Subject: Automatic slicing grill for our kebab shops

Hello,

We run a chain of kebab shops and refit about 300 a year. Carving is hot work, slices vary, and trained carvers are hard to find. We want a bench-top vertical gas grill that roasts the cone and slices it by itself.

The cone weighs up to 120 kg. It is 750 mm high, 440 mm across at its widest and about 300 mm at its foot. Our frozen cones have a 15 x 15 mm square hole. The machine should cut down to a core of 60 mm or less and leave no more than 50 mm uncut at the bottom. Slices must be adjustable from 0.5 to 10 mm. One strip, with the return for the next, may take 15 s at most. Our hand knives need about 30 N of push.

There is room for 900 mm of width and 1,100 mm of depth, over all handles and in every setting. The hood's edge is 1,350 mm above the bench. Two people carry the machine in, so please keep it to 70 kg.

Each shop has 230 V and natural gas at 20 mbar on a G1/2 connection. We want 18 kW of heat in five zones that are set separately, and no more than 400 W of electricity. Gas to a zone must shut off if its flame dies, and an emergency stop must halt all motion.

Staff clean every night. Whatever collects the fat has to come off by hand, without tools, and outer surfaces must stand kitchen cleaners.

We pay for our own repairs. Our technicians carry ordinary tools, so wearing parts should be trade items, and a failed drive should be replaceable in the shop.

We can pay about €7,000 per machine.

Regards,
Head of Equipment

## Design

**1. What the cone asks for**

- The meat weighs 120 kg x 9.81 = 1,180 N.
- The knife meets 30 N. At a radius of 220 mm that turns the spit with 6.6 N m.
- The knife must travel from outside a 440 mm cone almost to its core, and over 750 mm of height.
- The machine works in heat and fat, and is washed daily.

**2. Turn the meat, move the knife**

The spit turns in one place. A column at the front left feeds toward it, and an arm on the column lifts a round knife. Sliding the spit instead would put 120 kg on the feed, and the burner would have to follow. A jointed robot arm could do the job, but it needs a reducer at every joint, which the price does not allow.

The feed travels 245 mm, so the blade's edge goes from 270 to 25 mm off the spit's axis. The lift travels 860 mm. At the bottom the edge is 320 mm above the bench and the meat plate's top is at 291 mm.

**3. A burner that follows the shrinking cone**

Five 3.6 kW ceramic radiants at 172 mm pitch give the 18 kW. In the starting setting, 25 mm behind the front stop, they stand 83 mm from a fresh cone. A fixed burner would be 228 mm from a cone cut down to 150 mm. A hand slide brings it to 203 mm, and back by 65 mm for the wash, so the burner gets 90 mm of travel and a clamp knob. The cheeks set the front stop. With 150 mm of travel they would come to √(130² + 147²) = 196 mm from the spit's axis, inside a fresh cone's 220 mm; with 90 mm they stay √(190² + 147²) = 240 mm from it. The side shutters reach further forward than the cheeks, so they must be turned outward there while the cone is fresh. A motor here would add cost for a move made a few times a day.

The radiants hang on a firewall that separates their flue from the gas train. Each tap has a thermocouple and a flame failure valve.

**4. The axes**

| Axis | Needed | Provided |
|---|---|---|
| Feed | 30 N cut, 80 mm/s | 16 x 5 ball screw and stepper, 300 N, stall at 500 N |
| Lift | about 100 N and acceleration, 400 mm/s | 200 W servo, 15:1 worm, AT5 belt, 190 N, at full speed 150 N |
| Spit | 6.6 N m | 10 N m geared stepper x 48/20 = 24 N m, rated at 15 |
| Knife | 3,000 rpm | 125 W brushless motor, 0.4 N m, held to 0.23 N m by its driver |

*Feed.* The driver is set to 1.1 A of the motor's 2.8 A. That gives 1.2 N m x 1.1/2.8 x 2π/5 mm = 590 N before losses, and about 500 N after them. The limit protects the arm.

*Lift.* I allow 7 kg for arm and carriage: 69 N plus 30 N of cut. The pulley needs 190 N x 31.8 mm = 6.0 N m. The servo gives 0.64 x 15 = 9.6 N m, so the worm must reach 63 % efficiency. A 5 mm lead screw would need 4,800 rpm. A metre of 16 mm screw whips near π/2 x 5,050 m/s x 3.4 mm / 1 m² = 27 rev/s, or 1,600 rpm, so the lift gets a belt. The motor's brake holds the arm without power.

**5. A light column with one accurate plate**

The weight limit rules out a thick box. The column's side and back walls are 0.8 mm stainless sheet; 1.5 mm would add 0.60 m² x 0.7 mm x 7.9 = 3.3 kg. The accuracy sits in one 6 mm aluminium spine that carries both lift rails.

A stalled feed pushes 500 N at the blade, 1.0 m above the spine's foot. Two 6 mm dowels 114 mm apart take it: 500 x 1.0 / 0.114 = 4.4 kN each, or 155 MPa in shear, where stainless pins shear off at about 400 MPa.

The arm is 40 x 20 x 1.5 mm stainless tube. In its neck, of the same tube, the stall gives 500 N x 386 mm / 1,120 mm³ = 172 MPa. 304 yields at 205 MPa, which is why the feed may not push harder.

**6. Constant slices from a flexible arm**

I estimate that column and arm give 1 to 2 mm at the blade under 30 N. Stiffening them would cost mass, so the gauge rides on the meat just below the blade and moves with the arm. Its slots allow 0.5 to 10 mm. A laser and a receiver on the same arm find the meat's surface. The head leans 18 degrees, so its lower edge cuts first.

**7. Spit and hub**

The 15 mm square bar has the nominal size of the cones' hole. It must be tried in them, and made thinner if it sticks. It stands in a slot in the hub shaft, with ramps that turn it into line. The load rests on the square's four corners: 1,210 N / 48 mm² = 25 MPa. A 32005 taper roller bearing carries the weight, with a 6005 below it. A lip seal and a skirted cap keep fat out. At the top, a sliding sleeve holds the spit's point.

The spit motor stands at the foot of the cabinet, away from the fat, and drives through a belt in a box duct.

**8. Fat, and the nightly wash**

The rear tray drains over the front tray's back wall, and the front tray drains through two sieves into the pan. Two star knobs free the front tray. The drain tap unscrews by hand and the pan lifts out. With the burner slid back, the rear tray comes out to the right. The empty spit lifts out once the sleeve is raised.

**9. Cables, hose and safety**

Cables run under the deck in an energy chain (R40), up the column in a second one (R50), and through the hollow arm. The arm's three leads unplug at the carriage. The gas hose joins a G1/2 elbow whose hexagon sits in a fork on the burner's beam. I reckon with 50 N m from the hose's nut. Prongs 11 mm wide would bend at about 15 N m, so they are 25 mm wide and bear 205 MPa x 640 mm³ x 15.6 / 25.3 = 81 N m. The stop button works a two-channel safety relay. It takes the torque off feed, lift and spit, sets the lift brake, brakes the knife, and then opens the contactor.

**10. Making it, 300 a year**

- Sheets: stainless 304 (the burner's back: aluminium 5052, nickel plated), laser cut or turret punched, then mostly folded. Dies would not pay back. Apart from louvres and screw collars, shapes keep to straight bends.
- Frame, mast, arm and slide rails: box tube, sawn, drilled in jigs and TIG welded.
- Meat plate: spun over a former.
- Rail seats, slide bars, hub and sensor housings: aluminium 6061, sawn, laser cut, milled or turned, then anodised, or nickel plated where they lie outside, with the bearing seats masked.
- Shafts and spit: turned stainless. Blade: stainless 420, hardened and ground.
- Gas pipes: bent copper.
- Bought: rails, ball screw, motors, drivers, bearings, belts, radiants, taps, switchgear.

**11. Assembly and service**

1. Weld the frame with duct, post, walls and mast.
2. Fit hub, spit belt and spit motor.
3. Fit the feed axis as a unit, then the deck.
4. Bolt on the lift drive and spine, lower the column's walls over them, and fit idler and belt.
5. Fit the arm, then the column covers and sensors.
6. Fit the cabinet.
7. Slide in the burner's bars, fit beam and burner, and leak-test the gas train.
8. Add trays, holder and spit.

For repair, the front deck comes off to the left and bares the feed. The column's front covers unscrew. One left-hand screw holds the blade, and a 5 mm rod locks the arbor.

**12. Check against the brief**

- Cone of 120 kg, 750 x 440 mm: met, once the base is bolted to the bench through its two M6 lugs. The M6 x 20 bolts drawn end at the bench's top, so longer ones must be chosen to suit the bench. There are 764 mm between plate and holder.
- Core of 60 mm or less: met, 50 mm.
- Uncut foot of 50 mm or less: met, 29 mm.
- Slices of 0.5 to 10 mm: met in adjustment; evenness to be tested.
- Strip in 15 s: to be tested. Full travels take 2 x 245/80 + 2 x 860/400 = 10.4 s, before ramps and indexing.
- Space of 900 x 1,100 mm: met but for the door, 805 x 996 mm with the burner fully back. Behind that, the gas hose has 1,100 - 996 = 104 mm for its nut and bend; whether it needs an elbow depends on the shops' hose and has to be settled. The cabinet door needs more room on the left to open. It has lift-off hinges, but the lid holds it down until it stands wide open, so a technician must unscrew the lid first. The shut door then lifts off within the 95 mm to spare, as its switches reach only 53 mm behind its face.
- Hood at 1,350 mm: met, 1,316 mm with the head raised.
- 70 kg: missed. I estimate 80 kg; lifting off the burner eases carrying. It must be carried in by itself and take at least 80 - 70 = 10 kg with it; the rest must be weighed, as the 80 kg is an estimate. Are two loads acceptable to the shops?
- 400 W: to be tested. All drives at rated current would draw 20.9 A x 24 V = 500 W, but a cut should need only part of that. So the lift's driver is set to draw 5 A at most, and the knife's 4 A. With 3.9 A for the two steppers and 0.8 A for the controls that makes 13.7 A x 24 V = 329 W, or 387 W at the mains plug if the power supplies reach 85 %. At full speed the lift then still gives about 120 W x 0.8 x 0.63 / 0.4 m/s = 150 N. The knife, rated at 7 A, keeps about 0.4 N m x 4/7 = 0.23 N m. Whether the knife cuts well on 4 A, and a strip still takes 15 s at most, must be tried.
- 18 kW in five zones, G1/2: met by rating; combustion at 20 mbar to be tested.
- Flame failure and emergency stop: provided; function to be tested.
- Cleaning without tools: met for trays, pan and spit. The blade needs the rod and its deflector a hexagon key; if they don't wash clean in place, they need hand fastenings.
- Kitchen cleaners: to be tested. Strong alkali eats anodised aluminium, so the aluminium parts outside, such as the blade housing, are nickel plated. A scratch through the plating remains a weak spot.
- Repair with trade parts: met for bearings, belts, seals and drives. Changing a drive in the shop: to be tested; the spit motor sits tightly below the drivers in the cabinet.
- €7,000: not costed, so parts and labour must be priced at 300 a year before release. Thin folded sheet, the hand-moved burner and stock drives serve it.

Other weak spots: surface temperatures are estimates; and the inlet fork's slot lets the hexagon turn by 1.5 degrees before it holds, so a second spanner must hold the hexagon, as a twisted gas joint can leak. Fat on the hot cheeks can catch fire, so the front stop keeps them 20 mm off a fresh cone. That gap is to be tested, and a small cone gets less heat for it. If it doesn't roast well at 203 mm, the cheeks must be cut back to allow more travel.

Surfaces that are safe to touch: missed. I estimate 110 °C on the burner's sides and 200 °C on its lid. Surfaces in reach must be measured at full heat, and shielded where they burn. How far the shields stand off, and how they leave the gas knobs and the flue free, has to be worked out from that.

Hands near the knife: open. The blade's lower edge is bare, and nothing halts the arm when someone reaches in. A guard or light curtain that acts on the safety relay must be added.

Still to settle before release:

- not yet in the model that follows: shields, hand protection at the knife, longer bench bolts
- for the shops to answer: burner as its own load, type of gas hose

design.py (build123d, millimetres) builds the pieces and their assembly, and ends with product, the parts list, where each made piece names the folder of its shop programs. Its other words: bodies: what moves as one, the first standing still; joins: how the copies of a body hold; joints: a tree, each at 0 in the pose drawn; stops: copies that meet at the end of a range; couples: gears, screws, belts and cables; cables: drawn only; order: each copy with the way it comes from, and how far; show: about six seconds of the product at work; carries: the load of its use; yearly: how many are made in a year; spec: the ratings, loads, sizes and flows of such a product; drives: what moves each axis; tools: tool points with their payload; unit: two parts of one bought reducer or screw; tolerances: datums, sizes and fits that matter, by piece. Part 1 of 6:

FILE: design.py
"""Doner cutting robot with five gas radiants, for 120 kg of meat.

A column feeds toward the spit; its arm lifts a circular knife. The burner slides by hand.
Each unit (base, duct, hub, column, arm, head, burner, cabinet) has a datum of its own,
about which its sheets and plates are built.
"""
import functools
import math

from build123d import *


X, Y, Z = Vector(1, 0, 0), Vector(0, 1, 0), Vector(0, 0, 1)
LOW = (Align.CENTER, Align.CENTER, Align.MIN)
HIGH = (Align.CENTER, Align.CENTER, Align.MAX)
CUT = Mode.SUBTRACT


def sin(angle):
    return math.sin(math.radians(angle))


def cos(angle):
    return math.cos(math.radians(angle))


def tan(angle):
    return math.tan(math.radians(angle))


def seats(way, points):
    """Places for screws or holes: at each point, with +z along way, out of the work."""
    return [Plane(origin=point, z_dir=way).location for point in points]


def way(place):
    return place.z_axis.direction


def within(datum, places):
    return [datum * place for place in places]


def square(across, up=None):
    """The four corners of a hole pattern about its middle."""
    return [(u * across / 2, v * (up or across) / 2) for u in (-1, 1) for v in (-1, 1)]


# ---- Stock and standards
THIN, WALL, BLADE_SHEET, BRACKET, PAD = 0.8, 1.2, 2, 3, 6  # stainless sheet
EDGE = 0.2  # the break that is brushed on both sides of a large sheet's cut edges; with edge=0 a piece is as it leaves the brake
MILLED_EDGE = 0.25  # the break that the chamfer mill cuts round an outline
TUBE_R = 2  # corner radius of the box tubes
PITCH = {3: 0.5, 4: 0.7, 5: 0.8, 6: 1, 8: 1.25}  # ISO metric coarse
CLEAR = {3: 3.4, 4: 4.5, 5: 5.5, 6: 6.6, 8: 9}  # ISO 273 medium
PILOT, COLLAR = 3.3, 1  # core hole of an ST4.2 sheet screw, and the collar drawn round it in thin sheet
PRESS, SQUEEZE = 0.02, 0.4  # interference of bearing rings, and of rubber sleeves and plugs
NEMA_BODY, NEMA_HOLES, NEMA_PILOT = 57, 47.14, 38.1  # NEMA 23 face
BELT_PITCH, BELT_TOOTH, BELT_BACK, BELT_CORD = 5, 1.2, 1.5, 0.6  # AT5: tooth height, back, cords above the land
KEYS = {11: (4, 20, 2.5), 12: (4, 20, 2.5), 20: (6, 25, 3.5)}  # DIN 6885 A, by shaft: width and height, length, depth in the shaft
LOUVRE_W, LOUVRE_H = 8, 3
G18, G14, G38, G12 = (9.728, 0.907), (13.157, 1.337), (16.662, 1.337), (20.955, 1.814)  # pipe threads, ISO 228 and ISO 7: diameter, pitch
CHAIN_ROOM, CHAIN_FLOOR, CHAIN_END_L, CHAIN_HOLES, CHAIN_PAD = 18, 5, 30, (-6, 6), 4  # energy chains and their end brackets
CHAIN_OUT = CHAIN_FLOOR + CHAIN_ROOM / 2  # a bracket's foot to the middle of its chain


def chain_end(foot, out, run):
    """The place of a chain's end bracket: z out of the face it stands on, x toward the links."""
    return Plane(origin=foot, x_dir=run, z_dir=out).location


def chain_screws(*ends):
    return [end * Pos(u, 0, CHAIN_FLOOR) for end in ends for u in CHAIN_HOLES]


# ---- Base: datum at its front left corner, on the bench
BASE_W, BASE_D, BASE_Z = 720, 715, 20
DECK_W, DECK_Z, LEDGE_Z, CONSOLE_W = 164, 150, 158, 160
DECK_SEAM = 496  # the deck before it comes off to the left, and bares the feed axis
KNEE_Z, LEAN = 50, 30  # the fascia leans back above its knee
BROW_Y = (DECK_Z - KNEE_Z) * tan(LEAN)
TOP_Y = 72  # the tops of console and fascia end here
FRONT = [(TOP_Y, DECK_Z), (BROW_Y, DECK_Z), (0, KNEE_Z), (0, BASE_Z)]
SPIT_X, SPIT_Y = 474, 385
WELL = 210  # half the width of the well under the trays
LEDGE_X = 187
FRAME, FRAME_WALL, FRAME_Y = 25, 1.5, 75  # welded frame
FRAME_TOP = BASE_Z + FRAME
LONG_X = (WALL + FRAME / 2, BASE_W - WALL - FRAME / 2)
CROSS_Y = (100, SPIT_Y, 625)
FOOT_Y, ANCHOR_Y, ANCHOR_OUT = (130, 660), (88, 620), 12
FEET = [(x, y) for x in LONG_X for y in FOOT_Y] + [(SPIT_X, SPIT_Y)]
ANCHORS = seats(Z, [(BASE_W + ANCHOR_OUT, y, BASE_Z) for y in ANCHOR_Y])
WALL_SCREW_Z = 37
RIGHT_SCREWS = seats(X, [(BASE_W, y, WALL_SCREW_Z) for y in (105, 403, 559, 700)])
LEFT_SCREWS = seats(-X, [(0, y, WALL_SCREW_Z) for y in (105, 403, 580, 700)] + [(0, 703, 105)])
GUARD_D, GUARD_WALL, GUARD_X, GUARD_Y = 14, 1, (206, BASE_W - 1), 65  # round rail along the fascia
SCREEN = Plane(origin=(CONSOLE_W / 2, BROW_Y / 2, (KNEE_Z + DECK_Z) / 2), x_dir=X, z_dir=(0, -cos(LEAN), sin(LEAN))).location
SCREEN_SIZE, DISPLAY_SIZE, BEZEL_SIZE = (122, 90), (94, 54), (158, 110)
BEZEL_SCREWS = [SCREEN * Pos(u, v, WALL) for up in (46, 76) for u, v in square(140, up)]
BUTTON, EYE = seats(-Y, [(22, 0, 35), (68, 0, 35)])
TRAY_Y, TRAY_Z, TRAY_FLOOR = (103, 346), 140, 186  # front tray: ends, underside, half its floor
TRAY_KNOBS = seats(Z, [(SPIT_X + side * 256, 245, LEDGE_Z + THIN) for side in (-1, 1)])
TRAY_LIP, DRIP_Z = 8, 151  # the rear tray drains over the front tray's back wall, which ends at DRIP_Z
DRIP_Y, DRIP_HALF, DRIP_HOOK = TRAY_Y[1] - 7, 180, 3  # its drip edge hooks over that wall
TAB_X, TAB_Y, TAB_SIZE = 178, 578, (44, 20)  # it is lifted by two tabs
SIEVE_X, SIEVE_Y, SIEVE_PITCH, SIEVE_SIZE, SIEVE_LAP = 148, 240, (18, 20), (66, 134), 3
SIEVES = [Pos(SPIT_X + side * SIEVE_X, SIEVE_Y, TRAY_Z) for side in (-1, 1)]
PAN_Y, PAN_HALF, PAN_H, BEARER_X = (78, 312), 198, 50, 170  # fat pan: it lifts straight out
DRAIN = Plane(origin=(SPIT_X + PAN_HALF, 186, 53), x_dir=Y, z_dir=X).location
DRAIN_D, DRAIN_BORE, DRAIN_SOCKET, DRAIN_SEAL, NIPPLE_L = G14[0], 8, 10, 1.5, 62
NIPPLE, VALVE = DRAIN * Pos(0, 0, DRAIN_SEAL - 0.3), DRAIN * Pos(0, 0, 54)  # the valve is the grip that screws the nipple on to its seal

# ---- Mast and spit holder
MAST, MAST_WALL, MAST_X, MAST_TOP, MAST_LEAN = 30, 2, 201, 1245, 42
MAST_Y = CROSS_Y[2]
BRACE_L = (MAST_Y - SPIT_Y) / sin(MAST_LEAN)
CRANK_Z = MAST_TOP - BRACE_L * cos(MAST_LEAN)
BOOM_L = 227
BRACE = Pos(MAST_X, MAST_Y, CRANK_Z) * Rot(MAST_LEAN, 0, 0)
BOOM = BRACE * Pos(0, 0, BRACE_L) * Rot(0, 90, 0)
SHIELD_Y, SHIELD_Z = (570, 672), (160, 726)
SHIELD_SCREW, STAY_SCREW = seats(X, [(MAST_X + MAST / 2 + THIN, MAST_Y, z) for z in (200, 702)])  # the upper one ties the mast to the cabinet
STAY_D, STAY_L = 10, 40
TIP_Z, ROD_D, ROD_END = 1248, 15, 1108
SLEEVE_Z, SLEEVE_H, SLEEVE_NECK, SLEEVE_LIFT, SLEEVE_SCREW, SLEEVE_BUSH = 1055, 80, 27, 55, 66, (ROD_D, 17, 15)
FUNNEL_D, FUNNEL_H = 34, 8  # leads the spit's point into the bush
KEEP_PIN, KEEP_Z, KEEP_DEPTH = (3, 8), 72, 2.5  # a pin in a closed keyway keeps the sleeve on its rod

# ---- Hub and spit: datum on the spit's axis, on the bench
HUB = Pos(SPIT_X, SPIT_Y, 0)
DUCT_ANGLE = 152  # the belt runs to a motor under the cabinet
DUCT = HUB * Rot(0, 0, DUCT_ANGLE)
DUCT_W, DUCT_H, DUCT_WALL, DUCT_ENDS = 100, 40, 1.5, (-50, 490)
DUCT_TOP = FRAME_TOP + DUCT_H
SPIT_TEETH, PINION_TEETH, SPIT_SPAN, SPIT_BELT_W, SPIT_BELT_Z = 48, 20, 439.4, 16, 72  # AT5 x 1050
POST, POST_TOP, HUB_D, HUB_SEAM, HUB_TOP = 75, 180, 120, 220, 238
HUB_FLOOR, NOSE_D, NOSE_Z, SEAT_D = 208, 56, 130, 47
TAPER_Z, SHAFT_TOP, SHAFT_END, SOCKET = 186, 260, 53, 14
PIN_L, RAMP_H, RAMP_ANGLE = 22, 5.5, 30  # the spit's pin enters first; ramps on the slot then turn its square into line
DUCT_WINDOWS = [Pos(u, v, DUCT_TOP) for u, v in ((140, 22), (190, -22))]  # one over each run, to lay the belt and feel its tension
HUB_SCREWS = seats(Z, [(u, v, HUB_FLOOR) for u, v in square(54)])
SPIT_BAR, PLATE_D, PLATE_Z, PLATE_RIM = 15, 336, 289, 9  # the bar suits the 15 x 15 core of frozen cones
PLATE_T, BACKING_D = 2, 160
SPIT_FOOT, SPIT_NECK, SPIT_TOP = SHAFT_TOP - SOCKET, SLEEVE_Z, SLEEVE_Z + 29  # the square stays clear of the funnel as the spit grows
PAD_TOP = DUCT_TOP + PAD
MOUNT_SCREWS = seats(Z, [(SPIT_SPAN + u, v, PAD_TOP + BRACKET) for u, v in square(76, 72)])
GEARBOX_SCREWS = seats(-Z, [(SPIT_SPAN + u, v, PAD_TOP) for u, v in square(33.2)])
SPIT_MOTOR = Pos(SPIT_SPAN, 0, PAD_TOP + BRACKET)
SPIT_MOTOR_AT = (DUCT * SPIT_MOTOR).position

# ---- Feed axis, under the deck
FEED_TRAVEL, LEAD = 245, 5
BAR_X, BAR_Y, BAR_W, BAR_TOP = (40, 140), (62, 454), 16, 85
FEED_X, FEED_Z, THREAD_Y = 90, 68, (77, 385)
FEED_RAIL = dict(width=15, high=15, pitch=60, screw=4, sink=5.3, head=7.5, top=28, gap=4.3, block=(34, 61), holes=26)  # size 15
FEED_RAIL_HOLES, FEED_BLOCK_Y = 6, (100, 170)
FEED_MID = sum(BAR_Y) / 2
SLED_Z, SLED_T, SLED_X, SLED_Y = BAR_TOP + FEED_RAIL["top"], 10, (20, 186), (78, 212)
FIXED_PAIR, FIXED_PROUD = 16, 0.2  # the two bearings stand out of their seat, so that the retainer clamps them
END_BLOCK_Z, FRONT_BLOCK_Y, REAR_BLOCK_Y = (46, 88), (65, 77), (THREAD_Y[1] - 3, THREAD_Y[1] + FIXED_PAIR - FIXED_PROUD)
NUT_Y, NUT_HALF = (97, 117), 32
BAR_BOLTS = seats(-Z, [(x, y, FRAME_TOP - FRAME_WALL) for x in BAR_X for y in CROSS_Y[:2]])
FEED_RAIL_SCREWS = seats(Z, [(x, FEED_MID + (k - (FEED_RAIL_HOLES - 1) / 2) * FEED_RAIL["pitch"], BAR_TOP + FEED_RAIL["high"] - FEED_RAIL["sink"])
                             for x in BAR_X for k in range(FEED_RAIL_HOLES)])
END_BLOCK_SCREWS = [place for x, side in zip(BAR_X, (-1, 1)) for place in seats(side * X, [
    (x + side * BAR_W / 2, sum(block) / 2, z) for block in (FRONT_BLOCK_Y, REAR_BLOCK_Y) for z in (66, 78)])]
RETAINER_SCREWS = seats(Y, [(FEED_X + u, REAR_BLOCK_Y[1] + FIXED_PROUD + BRACKET, FEED_Z + v) for u, v in square(36, 26)])
MOTOR_PLATE_SCREWS = seats(Y, [(x, BAR_Y[1] + PAD, z) for x in BAR_X for z in (55, 75)])
FEED_MOTOR_SCREWS = seats(-Y, [(FEED_X + u, BAR_Y[1], FEED_Z + v) for u, v in square(NEMA_HOLES)])
NUT_HOLES = square(26.87)  # four of the nut's holes, on its circle of 38
NUT_SCREWS = seats(-Y, [(FEED_X + u, NUT_Y[0] - 10, FEED_Z + v) for u, v in NUT_HOLES])
BRACKET_SCREWS = seats(Z, [(FEED_X + u, sum(NUT_Y) / 2, SLED_Z + SLED_T) for u in (-22, 22)])
SLED_SCREWS = seats(Z, [(x + u, y + v, SLED_Z + SLED_T) for x in BAR_X for y in FEED_BLOCK_Y for u, v in square(FEED_RAIL["holes"])])
BUFFER_L, FEED_BUFFER_D, LIFT_BUFFER_D = 20, 10, 15  # hard polyurethane: a crash sinks them 1.5 (feed) and 2 (lift)
FEED_BUFFERS = seats(Y, [(FEED_X + 26, FRONT_BLOCK_Y[1], 53)]) + seats(-Y, [(FEED_X + 26, REAR_BLOCK_Y[0], 53)])
FEED_SWITCH = seats(X, [(FEED_X - NUT_HALF - 1.5, 113, 66)])[0]
SCREW = Plane(origin=(FEED_X, THREAD_Y[1], FEED_Z), x_dir=X, z_dir=-Y).location
COUPLING, COUPLING_SCREWS = SCREW * Pos(0, 0, -66) * Rot(0, 0, 90), seats(X, [(3.5 + 6, 0, 6), (4.5 + 6, 0, 24)])

# ---- Column: datum at its front left corner, at the skirt
COLUMN = Pos(8, 72, 160)
COL_W, COL_D, COL_H, COL_LIP = 176, 146, 1128, 26
SLOT_X, SLOT_W, SLOT_Z = 80, 28, (129, 1068)
ARM_Z, LIFT_TRAVEL = 1037, 860
SOLE_Z, RISER_X, RISER_T, RISER_Y, RISER_L = (12, 24), 167, 16, (29, 117), 44
RISER_H = COLUMN.position.Z + SOLE_Z[0] - SLED_Z - SLED_T
CABLE_WAY_X, CABLE_WAY_W = RISER_X - RISER_T / 2, 42  # between the risers: its edge keeps the loom off the deck's lip
RISER_SCREWS = seats(Z, [(RISER_X, y + v, SOLE_Z[1]) for y in RISER_Y for v in (-15, 15)])
SOLE_MID, COVER_EDGE = sum(SOLE_Z) / 2, 14
SKIRT_Y = (35, 122)
SKIRT_SCREWS = seats(X, [(COL_W, y, SOLE_MID) for y in SKIRT_Y])
COVER_Y = THIN - WALL  # the covers' outer face
COVER_SCREWS = seats(-Y, [(x, COVER_Y, z) for x in (COVER_EDGE, COL_W - COVER_EDGE) for z in [122] + [1112 - 86 * k for k in range(10)]])
SOLE_SCREWS = seats(-Y, [(x, COVER_Y, SOLE_MID) for x in (COVER_EDGE, SLOT_X - 10, SLOT_X + 10, COL_W - COVER_EDGE)])
TIE_Z, TIE_T = 116, 4
TIE_SCREWS = seats(-Y, [(SLOT_X + u, COVER_Y, TIE_Z) for u in (-10, 10)])
CAP_SCREWS = seats(Z, [(x, y, COL_H + BRACKET) for x in (COVER_EDGE, COL_W - COVER_EDGE) for y in (18, 128)])
SADDLE_OUT, SADDLE_EYE = 17, 17  # cable saddle: foot to middle, bore
CLIP = seats(X, [(COL_W, 122, 153)])[0]
FEED_CHAIN_R, WELL_FACE = 40, SPIT_X - WELL - WALL  # the feed's chain lies on its side, beside the rails
FEED_CHAIN = [chain_end((WELL_FACE, 258, SLED_Z - CHAIN_OUT), -X, -Y),
              chain_end((WELL_FACE - CHAIN_OUT - 2 * FEED_CHAIN_R, COLUMN.position.Y + RISER_Y[0] + 4, SLED_Z), -Z, -Y)]  # its loop stays clear of the fascia
# Lift axis, inside the column
LIFT_RAIL = dict(width=15, high=10, pitch=40, screw=3, sink=4.5, head=6, top=16, gap=4, block=(32, 59), holes=25)  # miniature 15, long
LIFT_RAIL_Y, LIFT_RAIL_L, LIFT_RAIL_MID, LIFT_RAIL_HOLES, LIFT_BLOCK_Z = (50, 118), 1000, 578, 25, (974, 1040)
SPINE_X, SPINE_Y, SPINE_TOP, BRIDGE_Z = THIN + PAD, (4, 142), 1115, [57 + 130 * k for k in range(9)]
SPINE_MID = sum(LIFT_RAIL_Y) / 2
SPINE_SCREWS = seats(-X, [(0, y, z) for z in BRIDGE_Z for y in (SPINE_Y[0] + 7, SPINE_Y[1] - 7)] + [(0, y, SOLE_MID) for y in SKIRT_Y])  # near the corners, where the wall is stiff
SPINE_FOOT, DOWEL = 6, (6, 18)  # the spine runs down the sole's edge; two dowels take the feed's tilting moment, 4.4 kN each at its peak
SPINE_BOLTS, SPINE_DOWELS = (seats(-X, [(THIN, y, SOLE_MID) for y in ys]) for ys in ((52, 78, 104), (20, 134)))
LIFT_RAIL_SCREWS = seats(X, [(SPINE_X + LIFT_RAIL["high"] - LIFT_RAIL["sink"], y, LIFT_RAIL_MID + (k - (LIFT_RAIL_HOLES - 1) / 2) * LIFT_RAIL["pitch"])
                             for y in LIFT_RAIL_Y for k in range(LIFT_RAIL_HOLES)])
CARRIAGE_X, CARRIAGE_T, CARRIAGE_Z = SPINE_X + LIFT_RAIL["top"], 12, (942, 1072)
CARRIAGE_SCREWS = seats(X, [(CARRIAGE_X + CARRIAGE_T, y + u, z + v) for y in LIFT_RAIL_Y for z in LIFT_BLOCK_Z for u, v in square(LIFT_RAIL["holes"])])
CARRIAGE_FACE = CARRIAGE_X + CARRIAGE_T
LIFT_CHAIN = [chain_end((x, LIFT_RAIL_Y[1], z), out, Z) for x, z, out in ((COL_W - THIN - CHAIN_PAD, 550, -X), (CARRIAGE_FACE, sum(LIFT_BLOCK_Z) / 2, X))]  # it stands behind the belt
PLUG_BOX, BOX_SIZE = Pos(CARRIAGE_FACE, 80, 960), 28  # the arm's three leads unplug here
BOX_SCREWS = [PLUG_BOX * place for place in seats(-X, [(-CARRIAGE_T, v, 0) for v in (-6, 6)])]
KNIFE_PLUG, *SENSOR_PLUGS = [PLUG_BOX * Pos(u, v, BOX_SIZE / 2) for u, v in ((20, -6), (8, 8), (20, 8))]
KNIFE_PLUG_SIZE, SENSOR_PLUG_SIZE = (15, 40), (10, 32)
STOP_SIZE = (30, 46, 16)
STOPS = [Pos(SPINE_X, SPINE_MID, z) for z in (CARRIAGE_Z[0] - LIFT_TRAVEL - BUFFER_L - STOP_SIZE[2], CARRIAGE_Z[1] + BUFFER_L)]
STOP_HOLES, STOP_BUFFER, STOP_SWITCH = seats(X, [(STOP_SIZE[0], v, STOP_SIZE[2] / 2) for v in (-17, 17)]), (22, -8), (22, 7)
STOP_SCREWS = [stop * hole for stop in STOPS for hole in STOP_HOLES]
LIFT_BUFFERS = [STOPS[0] * Pos(*STOP_BUFFER, STOP_SIZE[2]), STOPS[1] * Pos(*STOP_BUFFER, 0) * Rot(180, 0, 0)]
LIFT_SWITCH = STOPS[1] * Pos(*STOP_SWITCH, 4 - BUFFER_L) * Rot(180, 0, 0)
LIFT_TEETH, LIFT_BELT_W, PULLEY_Y, PULLEY_Z, IDLER_Z, IDLER_D, IDLER_W = 40, 25, 43, 64, 1099, 40, 31
PULLEY_R = LIFT_TEETH * BELT_PITCH / 2 / math.pi
IDLER_R = IDLER_D / 2 + BELT_TOOTH + BELT_CORD
IDLER_Y = PULLEY_Y - PULLEY_R + IDLER_R
BELT_Y = PULLEY_Y - PULLEY_R + BELT_CORD - BELT_BACK  # the back of the run behind the slot
PULLEY = Plane(origin=(SLOT_X, PULLEY_Y, PULLEY_Z), x_dir=Y, z_dir=X).location
IDLER = Plane(origin=(SLOT_X, IDLER_Y, IDLER_Z), x_dir=Z, z_dir=X).location
JACK_X = 25
JACK_SCREWS = seats(Z, [(SLOT_X + u, IDLER_Y, COL_H + BRACKET) for u in (-JACK_X, JACK_X)])
REDUCER = Pos(128.5, PULLEY_Y, PULLEY_Z)
REDUCER_FOOT, REDUCER_RATIO, WORM_AT, SERVO_HOLES = square(32, 44), 15, (0, 25, 50), square(49.5)  # 60 mm servo: bolt circle 70
REDUCER_SCREWS = seats(-Z, [(REDUCER.position.X + u, PULLEY_Y + v, SOLE_Z[0]) for u, v in REDUCER_FOOT])
SERVO = REDUCER * Pos(*WORM_AT)
SERVO_SCREWS = [SERVO * Pos(u, v, 7) for u, v in SERVO_HOLES]
CLAMP_HALF, CLAMP_D, CLAMP_END, WAY_D = 35, 22, SLOT_X + 25, 16
CLAMP_SCREWS = seats(-X, [(CARRIAGE_X, BELT_Y + CLAMP_D / 2, ARM_Z + v) for v in (-22, 22)])
CLAMP_FOOT_T, CLAMP_FOOT_Y = 14, 58  # its foot reaches back along the carriage, and gives the arm's screws a lever of 40
CLAMP_FOOT_SCREWS = seats(X, [(CARRIAGE_FACE + CLAMP_FOOT_T, LIFT_RAIL_Y[0], ARM_Z + v) for v in (-26, 26)])
CHANNEL_HALF, KEEPER_T = LIFT_BELT_W / 2 + 0.5, 2
NECK_Y = BELT_Y - KEEPER_T - PAD

# ---- Arm: datum in the middle of the slot, at the height of the arm's axis
ARM_IN_COLUMN = Pos(SLOT_X, 0, ARM_Z)
ARM = COLUMN * ARM_IN_COLUMN
ARM_H, ARM_D, ARM_WALL, ARM_Y, ARM_END = 40, 20, 1.5, -36, 627
ARM_FRONT = ARM_Y - ARM_D / 2
NECK_SIZE, NECK_PITCH = (54, 2 * CLAMP_HALF + 2), (38, 56)
NECK_SCREWS = seats(-Y, [(u, NECK_Y, v) for u, v in square(*NECK_PITCH)])
KEEPER_SCREWS = seats(-Y, [(side * NECK_PITCH[0] / 2, BELT_Y - KEEPER_T, -side * 14) for side in (-1, 1)])  # their heads pilot the neck plate
NECK_SINK = 11.4  # for ISO 10642 M5
HEAD_X, TILT = SPIT_X - ARM.position.X, 18
LASER_X, LASER_Y, LASER_Z = (112, 142), (ARM_FRONT + BRACKET, 75), (-97, -ARM_H / 2)
WINDOW_AT, WINDOW, LASER_AT = (34, -60), 52, (34, -53)
BEAM_AT, LENS_D, PANE_D = (40, -40), 10, 18  # both lenses lie on this line, just under the gauge's lip
RECEIVER_X, RECEIVER_Y, RECEIVER_Z = (ARM_END - 22, ARM_END), (ARM_FRONT + BRACKET, 59), (-54, -7)
LASER_HANGER_SCREWS = seats(-Y, [(sum(LASER_X) / 2, ARM_FRONT, z) for z in (-34, -86)])
RECEIVER_BOLT, *RECEIVER_HANGER_SCREWS = seats(-Y, [(sum(RECEIVER_X) / 2, ARM_FRONT, -37 + v) for v in (0, -11.5, 11.5)])
LASER_SCREWS = seats(X, [(LASER_X[1], LASER_AT[0] + u, LASER_AT[1]) for u in (-30.5, 30.5)])
LID_SCREWS = seats(-X, [(LASER_X[0] - THIN, y, WINDOW_AT[1]) for y in (LASER_Y[0] + 3, LASER_Y[1] - 3.5)])
RECEIVER_SCREWS = seats(X, [(RECEIVER_X[1], BEAM_AT[0] + u, BEAM_AT[1]) for u in (-8, 8)])
PANE_SCREWS = seats(-X, [(RECEIVER_X[0] - THIN, y, -29) for y in (-22, RECEIVER_Y[1] - 3)])
LASER_SHIELD_SCREWS = seats(Y, [(sum(LASER_X) / 2, LASER_Y[1] + THIN, z) for z in (-35, -85)])
RECEIVER_SHIELD_SCREWS = seats(Y, [(sum(RECEIVER_X) / 2 + 3, RECEIVER_Y[1] + THIN, z) for z in (-17, -40)])
LEAD_HOLES = seats(-Z, [(sum(LASER_X) / 2, ARM_Y + 3, -ARM_H / 2)]) + seats(Y, [(sum(RECEIVER_X) / 2, ARM_Y + ARM_D / 2, -14)])

# ---- Head: datum on the blade's axis at the back of its housing; z toward the meat, y up
HEAD_IN_ARM = Plane(origin=(HEAD_X, -2, 37), x_dir=-X, z_dir=(0, cos(TILT), sin(TILT))).location
HEAD = ARM * HEAD_IN_ARM
HOOD_HALF, HOOD_Y, HOOD_L, CRADLE_HALF = 42, (-37, 41), 124, 41
HOOD_SCREWS = [place for side in (-1, 1) for place in seats(side * X, [(side * HOOD_HALF, -25, z) for z in (-78, -108)])]
HOUSING_D, HOUSING_H, HOUSING_FLOOR, HOUSING_BORE, HOUSING_CHORD, HOUSING_FLAT = 150, 30, 10, 134, -42, 71
BLADE_D, BLADE_T, BLADE_Z, ARBOR_D, SPIGOT_D, DRIVE_PIN = 130, 1.5, 25, 25, 12, 9.2
SLICE, SLICE_RANGE = 3.5, (0.5, 10)
LIP_Y, LIP_L, LIP_BEND, GAUGE_TAB = -71, 9, 30, 23  # the gauge rides on the meat with the bend of its lip


def gauge_z(slice_):
    """The gauge's face for a slice off upright meat: the head leans, so the lip stands further out than its z says."""
    return round(BLADE_Z + BLADE_T - slice_ / cos(TILT) + (LIP_Y + BLADE_D / 2) * tan(TILT), 1)


GAUGE_Z = gauge_z(SLICE)
GAUGE_RANGE = [round(gauge_z(slice_) - GAUGE_Z, 1) for slice_ in SLICE_RANGE[::-1]]
RIM_R = (HOUSING_D + HOUSING_BORE) / 4
KNIFE_HOLES = [Pos(u, v, HOUSING_FLOOR) for u, v in square(NEMA_HOLES)]
KNIFE_SCREWS = [hole * Pos(0, 0, THIN * (hole.position.Y < 0)) for hole in KNIFE_HOLES]  # the lower two also hold the deflector
DEFLECTOR_HALF, DEFLECTOR_TOP, DEFLECTOR_RISE = (48, 33), -18, 13.8  # it peels the slice off the blade's back and turns it out
LOCK_D, LOCK_Z, LOCK_ANGLE = 5.2, 17.5, 135  # a 5 mm rod through the rim holds the arbor while the blade screw is turned
LOCK_HOLE, *ARBOR_LOCKS = [Rot(0, 0, LOCK_ANGLE + turn) * seats(X, [(d / 2, 0, LOCK_Z)])[0] for d, turn in ((HOUSING_D, 0), (ARBOR_D, 0), (ARBOR_D, 180))]
GAUGE_SCREWS = [seats(side * X, [(side * (HOUSING_FLAT + BLADE_SHEET), 0, HOUSING_FLOOR / 2)])[0] for side in (-1, 1)]
GUARD_SCREW = seats(-Z, [(0, RIM_R, 0)])[0]
GUARD_PINS = [Pos(side * RIM_R * cos(15), -RIM_R * sin(15), HOUSING_H) for side in (-1, 1)]
ARBOR_SCREW = seats(Y, [(0, 11.5, 14)])[0]

# ---- Burner slide, on the base
SLIDE_X, SLIDE_W, SLIDE_H, SLIDE_WALL, SLIDE_Y = 232, 20, 40, 1.5, (365, BASE_D)
SLIDE_RANGE, SLIDE_Z = (-25, 65), LEDGE_Z + SLIDE_H / 2  # at the front stop the burner's cheeks clear a fresh cone by 20
SLIDE_PIN_Y = 635
SLIDE_BAR_T, SLIDE_BAR_H, SLIDE_BAR_Y = 12, 32, 460  # 2 or more clear of the tube all round, for its corner radii and weld bead
GLIDE = (330, 8, 2)  # PTFE-faced strips: on and under both bars, and beside the right one only, so that the left one floats
SLIDE_KNOB = seats(X, [(SPIT_X + SLIDE_X + SLIDE_W / 2, 650, 188)])[0]
BEAM_HALF, BEAM_Y, BEAM_Z = 262, (770, 850), (200, 220)
BEAM_BOLT_Y, BEARER_HALF, BEARER_Y = (812, 838), 120, 684
BEAM_BOLTS = seats(Z, [(SPIT_X + side * SLIDE_X, y, BEAM_Z[0] + FRAME_WALL + PAD) for side in (-1, 1) for y in BEAM_BOLT_Y])

# ---- Burner: datum at the middle of its front, under the floor
BURNER = Pos(SPIT_X, 600, BEAM_Z[1] + MAST)
BURNER_HALF, BURNER_D, BURNER_H, CHEEK_X, THROAT_X, FACE_Y, OPENING = 210, 235, 887, 147, 104, 80, 81
RADIANT_PITCH, DIVIDER_H, LID_DROP = 172, 38, 19
FIREWALL_Y, FIREWALL_HALF, FIREWALL_GROWTH = 130, 92, 3  # a channel round the radiants, which parts their flue from the gas train
STRIP_HALF = FIREWALL_HALF - 2
RADIANT_Z = [108 + k * RADIANT_PITCH for k in range(5)]
RADIANT_EARS, JET_X, CERAMIC_Y, PROBE_AT = (-60, 10), 55, FACE_Y + 8, (38, 80)  # the flames rise past the probe, behind the divider
TAP_Y, TAP_Z = 142, [170 + 128 * k for k in range(6)]
MANIFOLD, MANIFOLD_WALL, MANIFOLD_X, MANIFOLD_Z, INLET_H, SOCKET_L = 20, 1.5, 150, (TAP_Z[0] + 39, 840), 14, 10
THREAD_SPARE = 1.5  # the taper threads seal on their flanks at any angle: no shoulder seats
OUTLET_X, PIPE_D, PIPE_R, PIPE_ENDS, PIPE_Y = 185, 8, 20, (TAP_Y + 14, FIREWALL_Y + 12), 205
TAPS = [Plane(origin=(BURNER_HALF - THIN, TAP_Y, z), x_dir=Y, z_dir=X).location for z in TAP_Z]
RADIANT_SCREWS = seats(Y, [(x, FIREWALL_Y + THIN, z) for z in RADIANT_Z for x in RADIANT_EARS])
FIREWALL_TOP_SCREWS = seats(Z, [(x, FIREWALL_Y + 12, BURNER_H) for x in (-40, 40)])  # far from its welds, where the lid gives as the firewall grows
FIREWALL_FOOT_SCREWS = seats(-Z, [(x, FIREWALL_Y + 12, 0) for x in (-70, 70)])
BACK_SCREWS = seats(Y, [(side * (BURNER_HALF - 11), BURNER_D + THIN, z) for side in (-1, 1) for z in (30, 305, 580, 855)])
BURNER_SCREWS = seats(Z, [(side * BEARER_HALF, y, WALL) for side in (-1, 1) for y in (100, 160, 225)])
BURNER_FEET = [Pos(side * 192, 205, 0) for side in (-1, 1)]
SIDE_PLUG, NECK_HOLE = seats(X, [(BURNER_HALF, 203, 60)])[0], 15
INLET_TOP, INLET_DROP, INLET_L, INLET_FLATS = TAP_Z[0] - 15, -17.5, 128, 27  # its hexagon stands out behind the beam, where a spanner has room
HANDLE_SPAN = 106
HANDLE = Plane(origin=(BURNER_HALF, 60, 140), x_dir=(0, sin(30), -cos(30)), z_dir=X).location
HANDLE_SCREWS = [HANDLE * Pos(u * HANDLE_SPAN / 2, 0, -THIN - BRACKET) * Rot(180, 0, 0) for u in (-1, 1)]
PIVOT_BUSH = (6.2, 8, THIN + 0.5)  # the top screw seats on it, and leaves the lid free
PIVOT_X, PIVOT_Y, PIVOT_D, PIVOT_L, SHUTTER_W, SHUTTER_Z = 198, -7, 10, 30, 66, 56
SHUTTER_TOP = BURNER_H - THIN - 0.3
SHUTTERS = [Pos(side * PIVOT_X, PIVOT_Y, 0) * Rot(0, 0, angle) for side, angle in ((-1, -8), (1, 15))]

# ---- Cabinet: datum at its front left corner, on the deck
CABINET = Pos(0, 505, DECK_Z)
CAB_W, CAB_D, CAB_H, CAB_LIP = 174, 265, 572, 14
DOOR_X, DOOR_DROP, VENT_Y, VENT_H, VENT_OUT = -10, 20, (62, 230), 172, 9
DOOR_TOP, GASKET = CAB_H - CAB_LIP - 0.5, (8, 10, 560)  # the lid overhangs the door: it sheds water, and keeps the shut door on its pins
CAB_LID_SCREWS = (seats(-Y, [(x, -THIN, CAB_H - 8) for x in (20, CAB_W - 20)]) + seats(X, [(CAB_W + THIN, y, CAB_H - 8) for y in (20, CAB_D - 20)])
                  + seats(Y, [(x, CAB_D + THIN, CAB_H - 8) for x in (20, CAB_W - 20)]))
CAB_FOOT_SCREWS = seats(Z, [(x, y, THIN) for x in (30, 145) for y in (18, 190)])
MOTOR_WELL = Pos(SPIT_MOTOR_AT.X, SPIT_MOTOR_AT.Y - CABINET.position.Y, 0)
FAN_AT, BOARD_AT, BOARD_HOLES, BOARD_SIZE, BOARD_OFF = (96, 526), (100, 434), square(76, 74), (96, 94, 1.6), 10
FAN_SCREWS = seats(-Y, [(FAN_AT[0] + u, 0, FAN_AT[1] + v) for u, v in square(50)])
BOARD = Plane(origin=(BOARD_AT[0], THIN + BOARD_OFF, BOARD_AT[1]), x_dir=-X, z_dir=Y).location
SPACER_SCREWS = seats(-Y, [(BOARD_AT[0] + u, 0, BOARD_AT[1] + v) for u, v in BOARD_HOLES])
BOARD_SCREWS = [BOARD * Pos(u, v, BOARD_SIZE[2]) for u, v in BOARD_HOLES]
PLUGS = {"24 V in": (-22, 38), "Feed driver": (-25, -39), "Lift driver": (-9, -39), "Spit driver": (7, -39), "Knife driver": (21, -39),
         "Touch panel": (-41, 20), "Console": (-41, 3), "Fan": (-41, -11), "Laser": (-41, -22),
         "Feed home": (41, 24), "Lift home": (41, 11), "Receiver": (41, -2), "Stop, coil": (41, -18)}  # their middles on the board
MAIN_SWITCH, STOP_BUTTON, LOCK = [Plane(origin=(DOOR_X, y, z), x_dir=-Y, z_dir=-X).location for y, z in ((108, 235), (48, 235), (36, 42))]
GLAND = seats(Y, [(40, CAB_D, 112)])[0]
EARTH = seats(Y, [(40, CAB_D, 160)])[0]
DOOR_EARTH = seats(X, [(DOOR_X + THIN, 200, 400)])[0]
HINGES = [Pos(DOOR_X + 5, CAB_D + 5, z) for z in (290, 500)]
# Switchgear on the mounting plate
PANEL_X, PANEL_Y, PANEL_Z = 160, (50, 244), (80, 550)
SUPPLY, BREAKER, RELAY, CONTACTOR, *DRIVERS = [Plane(origin=(PANEL_X, y, z), x_dir=-Y, z_dir=-X).location for y, z in (
    (116, 423), (198, 485), (230, 485), (205, 360), (74, 165), (120, 165), (166, 165), (212, 165))]
LOGIC = Plane(origin=(PANEL_X, 114, 262), x_dir=Z, z_dir=-X).location
GEAR = {"supply": (124, 225, 41), "logic": (35, 90, 55), "breaker": (36, 80, 68), "relay": (22.5, 99, 110), "contactor": (45, 78, 72), "driver": (34, 104, 76)}  # across, high, deep
GEAR_SCREWS = [place * Pos(0, side * (GEAR[kind][1] / 2 + 6), 2) for side in (-1, 1) for kind, place in (
    ("supply", SUPPLY), ("logic", LOGIC), ("breaker", BREAKER), ("relay", RELAY), ("contactor", CONTACTOR), *(("driver", driver) for driver in DRIVERS))]


# ======== Features that many pieces share

def slab(xs, ys, zs, mode=Mode.ADD):
    """A block between two values on each axis."""
    with Locations(tuple(sum(ends) / 2 for ends in (xs, ys, zs))):
        Box(*(abs(ends[1] - ends[0]) for ends in (xs, ys, zs)), mode=mode)


def rod(d, z0, z1, at=Location(), mode=Mode.ADD):
    with Locations(at * Pos(0, 0, (z0 + z1) / 2)):
        Cylinder(d / 2, abs(z1 - z0), mode=mode)


def prism(plane, corners, height, radius=0, mode=Mode.ADD):
    with BuildSketch(plane) as sketch:
        Polygon(*corners, align=None)
        if radius:
            fillet(sketch.vertices(), radius)
    extrude(sketch.sketch, height, dir=plane.z_dir, mode=mode)


def pad(at, width, length, radius, height, mode=Mode.ADD):
    """A rectangle with round corners, raised from a place along its z."""
    with BuildSketch(Plane(at)) as sketch:
        RectangleRounded(width, length, radius)
    extrude(sketch.sketch, height, mode=mode)


def hexagon(flats, z0, z1, at=Location(), mode=Mode.ADD):
    with BuildSketch(Plane(at * Pos(0, 0, z0))) as sketch:
        RegularPolygon(flats / 2, 6, major_radius=False)
    extrude(sketch.sketch, z1 - z0, mode=mode)


def turned(profile):
    """Revolves (radius, z) corners about z."""
    with BuildSketch(Plane.XZ) as sketch:
        Polygon(*profile, align=None)
    revolve(sketch.sketch, Axis.Z)


def holes(places, d, depth, start=0):
    """Holes under places, from start to start + depth below each."""
    with Locations(*[place * Pos(0, 0, -start) for place in places]):
        Cylinder(d / 2, depth, align=HIGH, mode=CUT)


def bore(mouth, d, depth):
    """A seat with a lead-in of 0.5 at its mouth."""
    holes([mouth], d, depth)
    with Locations(mouth):
        Cone(d / 2 - 0.5, d / 2 + 0.5, 1, align=HIGH, mode=CUT)


def blind_threads(places, d, depth, start=0):
    """Tapped holes, with the core hole that runs on below the thread."""
    holes(places, d, depth, start)
    holes(places, d - PITCH[d], depth + 2.5 * PITCH[d], start)


def drawn_holes(places, start):
    """Core holes with their collars, in a thin sheet that lies start below the places."""
    with Locations(*[place * Pos(0, 0, -start) for place in places]):
        Cylinder((PILOT + THIN) / 2, THIN + COLLAR, align=HIGH)
    holes(places, PILOT, THIN + COLLAR, start)


def slots(places, length, width, depth):
    with BuildSketch(*[Plane(place) for place in places]) as sketch:
        SlotOverall(length, width)
    extrude(sketch.sketch, -depth, mode=CUT)


def key_seat(pulley, width, d):
    """The middle of a pulley's key on the outside of its shaft, with x along the shaft. The key lies under the set screw."""
    return pulley * Plane(origin=(d / 2, 0, KEYS[d][1] / 2 - width / 2 - 9), x_dir=Z, z_dir=X).location


def keyway(seat, d):
    width, length, depth = KEYS[d]
    slots([seat], length, width, depth)


def box_tube(width, height, wall, z0, z1, at=Location()):
    with BuildSketch(Plane(at * Pos(0, 0, z0))) as sketch:
        RectangleRounded(width, height, max(TUBE_R, wall + 0.5))
        RectangleRounded(width - 2 * wall, height - 2 * wall, max(TUBE_R - wall, 0.5), mode=CUT)
    extrude(sketch.sketch, z1 - z0)


def along_x(y, z):
    """A tube's place: its axis along x through y and z, its width along y."""
    return Plane(origin=(0, y, z), x_dir=Y, z_dir=X).location


def along_y(x, z):
    """A tube's place: its axis along y through x and z, its width along z."""
    return Plane(origin=(x, 0, z), x_dir=Z, z_dir=Y).location


def beside(points, t):
    """The line that runs t to the left of a line through points."""
    path = [Vector(*point) for point in points]
    lefts = [Z.cross(b - a).normalized() for a, b in zip(path, path[1:])]
    return [p + (a + b) * (t / (1 + a.dot(b))) for p, a, b in zip(path, lefts[:1] + lefts, lefts + lefts[-1:])]


def folded(plane, points, t, length):
    """A sheet bent along the plane's normal. One face runs through points, the metal lies to their left; inner radii are t."""
    near, far = [Vector(*point) for point in points], beside(points, t)
    with BuildSketch(plane) as sketch:
        Polygon(*[(p.X, p.Y) for p in near + far[::-1]], align=None)
        for k in range(1, len(near) - 1):
            left_turn = (near[k] - near[k - 1]).cross(near[k + 1] - near[k]).Z > 0
            for corner, radius in zip((near[k], far[k]), (2 * t, t) if left_turn else (t, 2 * t)):
                fillet(sketch.vertices().sort_by_distance(corner)[0], radius)
    extrude(sketch.sketch, length, dir=plane.z_dir)


def break_edges(sheet, t, edge):
    """Chamfers both sides of the cut edges that a sheet has so far, but for those of its round holes."""
    def across(line):
        return abs(line.length - t) < 1e-3

    if edge:
        cuts = [face for face in sheet.faces() if any(map(across, face.edges()))]
        chamfer([rim for face in cuts for rim in face.edges() if not across(rim) and not rim.is_closed], edge)


def flange(a, b, back, way, length, t, wider=(0, 0), edge=0):
    """A square flange on the outer corner line a to b. The sheet lies toward back and ends 2 t short of that line.
    wider: how far the flange reaches past each end of its bend, at its root and at its rim."""
    plane = Plane(origin=a, x_dir=back, z_dir=back.cross(way))
    span = (Vector(b) - Vector(a)).dot(plane.z_dir)
    folded(plane, [(0, 2 * t + 0.3), (0, 0), (2 * t + 0.3, 0)], t, span)
    ends = sorted((0, -span))
    with BuildPart() as leg:
        prism(Plane(origin=a, x_dir=way.cross(back), z_dir=back), [
            (ends[0] - wider[0], 2 * t), (ends[1] + wider[0], 2 * t), (ends[1] + wider[1], length), (ends[0] - wider[1], length)], t)
        break_edges(leg, t, edge)
    add(leg.part)


def pan(at, width, length, depth, t, shut=True, edge=0):
    """A floor on the place's plane with four flanges up its z, which meet at the corners; edge breaks their rims."""
    plane, u, v = Plane(at), width / 2 - 2 * t, length / 2 - 2 * t
    prism(plane, [(-u, -v), (u, -v), (u, v), (-u, v)], t)
    for side in (-1, 1):
        for a, b, back in (((side * width / 2, -v), (side * width / 2, v), plane.x_dir), ((-u, side * length / 2), (u, side * length / 2), plane.y_dir)):
            flange(plane.from_local_coords(a), plane.from_local_coords(b), -side * back, plane.z_dir, depth, t, 2 * [shut * (t - 0.15)])
    if edge:
        rim = edges().group_by(Axis(plane.origin, plane.z_dir))[-1]
        chamfer([line for line in rim if line.length > 2 * t], edge)


def louvres(places, length, t, edge=0):
    """Pressed hoods on the sheet's outer face, open toward each place's -y."""
    half, ridge, w = length / 2, length / 2 - LOUVRE_H, LOUVRE_W / 2
    a, b, c, d, e, f = (-half, -w, 0), (half, -w, 0), (half, w, 0), (-half, w, 0), (-ridge, -w, LOUVRE_H), (ridge, -w, LOUVRE_H)
    hood = Solid(Shell([Face(Wire.make_polygon(side)) for side in ((a, d, c, b), (a, b, f, e), (b, c, f), (c, d, e, f), (d, a, e))]))
    outside = hood.chamfer(edge, None, hood.edges().group_by(Axis.Z)[-1]) if edge else hood
    add([place * outside for place in places])
    add([place * Pos(0, 0, -t) * hood for place in places], mode=CUT)


def facing(way, points, up=Z):
    """Places on a wall that looks along way, with y up."""
    return [Plane(origin=point, x_dir=up.cross(way), z_dir=way).location for point in points]


HOOD_LOUVRES = [(facing(-Z, [(0, y, -HOOD_L) for y in (27, 12, -3)], Y)
                 + [place for side in (-1, 1) for place in facing(side * X, [(side * HOOD_HALF, y, -91) for y in (27, 12, -3)], Y)]), 50]
CABINET_LOUVRES = [facing(-Y, [(FAN_AT[0], 0, FAN_AT[1] + v) for v in (-14, 0, 14)]), 50]
VENT_LOUVRES = [facing(-X, [(DOOR_X - VENT_OUT, sum(VENT_Y) / 2 + u, 18 + 21 * k) for u in (-40, 40) for k in range(6)]), 64]


# ======== Base

def make_long_tube(side):
    with BuildPart() as tube:
        box_tube(FRAME, FRAME, FRAME_WALL, FRAME_Y, BASE_D - THIN, along_y(LONG_X[side], BASE_Z + FRAME / 2))
        holes((LEFT_SCREWS[:4], RIGHT_SCREWS)[side], PILOT, 5)
        holes(seats(-Z, [(LONG_X[side], y, BASE_Z) for y in FOOT_Y]), CLEAR[8], 3)
    return tube.part


def make_left_tube():
    return make_long_tube(0)


def make_right_tube():
    return make_long_tube(1)


BOLT_ACCESS = 14


def make_cross_tube():
    with BuildPart() as tube:
        box_tube(FRAME, FRAME, FRAME_WALL, LONG_X[0] + FRAME / 2, LONG_X[1] - FRAME / 2, along_x(0, FRAME / 2))
        holes(seats(Z, [(x, 0, FRAME) for x in BAR_X]), CLEAR[6], 3)
        for mouth in seats(-Z, [(x, 0, 0) for x in BAR_X]):  # the bolts go in through these
            bore(mouth, BOLT_ACCESS, 3)
        holes(seats(-Z, [(SPIT_X, 0, 0)]), CLEAR[8], 3)
    return tube.part


def make_pan_bearer():
    with BuildPart() as bearer:
        slab((-10, 10), (CROSS_Y[0] + FRAME / 2, CROSS_Y[1] - FRAME / 2), (-BRACKET, 0))
    return bearer.part


def make_anchor_lug():
    with BuildPart() as lug:
        pad(Pos(-13, 0, 0), 46, 20, 4, -BRACKET)
        holes([Location()], 6, BRACKET)
    return lug.part


def make_right_wall(edge=EDGE):
    with BuildPart() as wall:
        folded(Plane.XZ.offset(-BASE_D), [(BASE_W, BASE_Z), (BASE_W, LEDGE_Z), (SPIT_X + WELL, LEDGE_Z)], WALL, BASE_D - FRAME_Y)
        prism(Plane.YZ.offset(BASE_W - WALL), [(FRAME_Y, DECK_Z), *FRONT[1:], (25, BASE_Z), (25, 33), (FRAME_Y, 33)], WALL)
        holes(RIGHT_SCREWS, CLEAR[4], WALL)
        rod(20, 20, 60, DRAIN, CUT)
        break_edges(wall, WALL, edge)
    return wall.part


def make_inner_wall(edge=EDGE):
    x = SPIT_X - WELL
    with BuildPart() as wall:
        folded(Plane.XZ.offset(THIN - BASE_D), [(x, FRAME_TOP), (x, LEDGE_Z), (LEDGE_X, LEDGE_Z)], WALL, BASE_D - THIN - FRAME_Y)
        top, brow, knee, _ = beside(FRONT, THIN)
        prism(Plane.YZ.offset(x - WALL), [(FRAME_Y, top.Y), (brow.X + 1, top.Y), (brow.X - sin(LEAN), brow.Y - cos(LEAN)), (knee.X, knee.Y), (knee.X, FRAME_TOP), (FRAME_Y, FRAME_TOP)], WALL)
        slab((x - 3, x + 1), (437, 557), (FRAME_TOP, DUCT_TOP + 1), CUT)  # the belt duct passes
        slab((LEDGE_X, MAST_X + MAST / 2), (MAST_Y - MAST / 2 - 0.3, MAST_Y + MAST / 2 + 0.3), (DECK_Z, LEDGE_Z), CUT)
        break_edges(wall, WALL, edge)
        holes(TRAY_KNOBS[:1], CLEAR[6], 4)
        holes(chain_screws(FEED_CHAIN[0]), CLEAR[4], WALL, CHAIN_FLOOR)
    return wall.part


def make_back_wall(edge=EDGE):
    with BuildPart() as wall:
        slab((WALL + 2 * THIN, BASE_W - WALL), (BASE_D - THIN, BASE_D), (BASE_Z, DECK_Z - WALL))
        break_edges(wall, THIN, edge)
        flange((WALL, BASE_D, FRAME_TOP + 1), (WALL, BASE_D, DECK_Z - 4), X, -Y, 22, THIN, edge=edge)
        drawn_holes(LEFT_SCREWS[4:], WALL)
    return wall.part


def make_fascia(edge=EDGE):
    with BuildPart() as fascia:
        folded(Plane.YZ.offset(CONSOLE_W + 0.5), FRONT, THIN, BASE_W - WALL - CONSOLE_W - 0.5)
        break_edges(fascia, THIN, edge)
    return fascia.part


def make_front_rail():
    with BuildPart() as rail:
        rod(GUARD_D, *GUARD_X)
        rod(GUARD_D - 2 * GUARD_WALL, *GUARD_X, mode=CUT)
    return rail.part


def deck_section(front, rear):
    """A length of the deck, with its side wall and its lip."""
    folded(Plane.XZ.offset(-rear), [(DECK_W, DECK_Z - 12), (DECK_W, DECK_Z), (0, DECK_Z), (0, BASE_Z)], WALL, rear - front)
    slab((-1, 2), (200, 540), (BASE_Z, BASE_Z + 10), CUT)
    holes(LEFT_SCREWS, CLEAR[4], WALL)


def make_deck(edge=EDGE):
    with BuildPart() as deck:
        deck_section(TOP_Y, DECK_SEAM - 0.3)
        break_edges(deck, WALL, edge)
        with BuildPart() as cheek:  # the side wall runs on beside the console
            prism(Plane.YZ, [(FRAME_Y, DECK_Z - 2 * WALL), (BROW_Y - 2 * WALL * tan(LEAN), DECK_Z - 2 * WALL), *FRONT[2:], (FRAME_Y, BASE_Z)], WALL)
            break_edges(cheek, WALL, edge)
        slab((DECK_W - 2 * WALL, DECK_W), (DECK_SEAM - 14, DECK_SEAM), (DECK_Z - 12, DECK_Z), CUT)  # the lip passes the strap
    return deck.part


def make_rear_deck(edge=EDGE):
    with BuildPart() as deck:
        deck_section(DECK_SEAM, BASE_D)
        holes(within(CABINET, CAB_FOOT_SCREWS), PILOT, 3)
        pad(CABINET * MOTOR_WELL, 130, 110, 10, -WALL, CUT)  # for the spit motor and the cables
        break_edges(deck, WALL, edge)
        slab((DECK_W - 2 * WALL, DECK_W), (BASE_D - 3, BASE_D), (DECK_Z - 12, DECK_Z), CUT)  # the lip ends at the back wall
    return deck.part

def make_deck_strap():
    with BuildPart() as strap:  # lies under the seam, and stands with its leg on the belt duct
        rear, top, right = DECK_SEAM + 18, DECK_Z - WALL, DECK_W - 4
        slab((20, right), (DECK_SEAM - 12, rear - 2 * BLADE_SHEET), (top - BLADE_SHEET, top))
        flange((right - 20, rear, top), (right, rear, top), -Y, -Z, top - DUCT_TOP, BLADE_SHEET)
    return strap.part


def make_console():
    with BuildPart() as console:
        folded(Plane.YZ.offset(WALL), FRONT, WALL, CONSOLE_W - WALL)
        pad(SCREEN, SCREEN_SIZE[0] + 0.6, SCREEN_SIZE[1] + 0.6, 1, -WALL, CUT)
        holes(BEZEL_SCREWS, CLEAR[3], 2 * WALL)
        holes([BUTTON], 16.3, WALL)
        holes([EYE], 8.3, WALL)
    return console.part


def make_bezel():
    with BuildPart() as bezel:
        pad(Location(), *BEZEL_SIZE, 3, WALL)
        pad(Location(), SCREEN_SIZE[0] + 0.6, SCREEN_SIZE[1] + 0.6, 1, WALL, CUT)
        holes(within(SCREEN.inverse(), BEZEL_SCREWS), CLEAR[3], WALL)
    return bezel.part


def make_knob_block():
    with BuildPart() as block:
        slab((-10, 10), (-10, 10), (-30, 0))
        holes([Location()], 6, 30)
    return block.part


def make_front_tray(edge=EDGE):
    y0, y1 = TRAY_Y[0] + 2 * THIN, TRAY_Y[1] - 2 * THIN
    spread = (WELL - 2 - TRAY_FLOOR) / (LEDGE_Z - TRAY_Z)
    with BuildPart() as tray:
        folded(Plane.XZ.offset(-y1), [(LEDGE_X + 8, LEDGE_Z), (SPIT_X - WELL + 2, LEDGE_Z), (SPIT_X - TRAY_FLOOR, TRAY_Z),
                                      (SPIT_X + TRAY_FLOOR, TRAY_Z), (SPIT_X + WELL - 2, LEDGE_Z), (BASE_W, LEDGE_Z)], THIN, y1 - y0)
        pad(TRAY_KNOBS[1] * Pos(-6, 0, 0), 36, 28, 5, -THIN)  # ear for the right knob
        holes(TRAY_KNOBS, CLEAR[6], THIN)
        for side, sieve in zip((-1, 1), SIEVES):
            pad(sieve, *SIEVE_SIZE, 2, THIN, CUT)
            x, z = TRAY_FLOOR + spread * (LEDGE_Z - TRAY_Z - 4), LEDGE_Z - 4
            wing = [(x + 2, z - 2 * spread), (x - 6, z + 6 * spread), (300, z + 6 * spread), (300, z - 2 * spread)]
            prism(Plane.XZ.offset(-y1), [(SPIT_X + side * u, v) for u, v in wing], y1 - DRIP_Y + 1, mode=CUT)  # the rear tray laps over the back wall here
        break_edges(tray, THIN, edge)
        for y, back, top in zip(TRAY_Y, (Y, -Y), (LEDGE_Z, DRIP_Z)):
            flange((SPIT_X - TRAY_FLOOR + 2, y, TRAY_Z), (SPIT_X + TRAY_FLOOR - 2, y, TRAY_Z), back, Z, top - TRAY_Z, THIN, (2, spread * (top - TRAY_Z)), edge)
    return tray.part  # corners welded tight


def make_sieve(edge=EDGE):
    with BuildPart() as sieve:
        pad(Location(), *(size + 2 * SIEVE_LAP for size in SIEVE_SIZE), 3, -THIN)
        with GridLocations(*SIEVE_PITCH, 4, 7):
            Cylinder(2.5, 4, mode=CUT)
        if edge:
            chamfer(sieve.faces().filter_by(Axis.Z).edges(), edge)
    return sieve.part


NOTCH = POST / 2 + 0.5
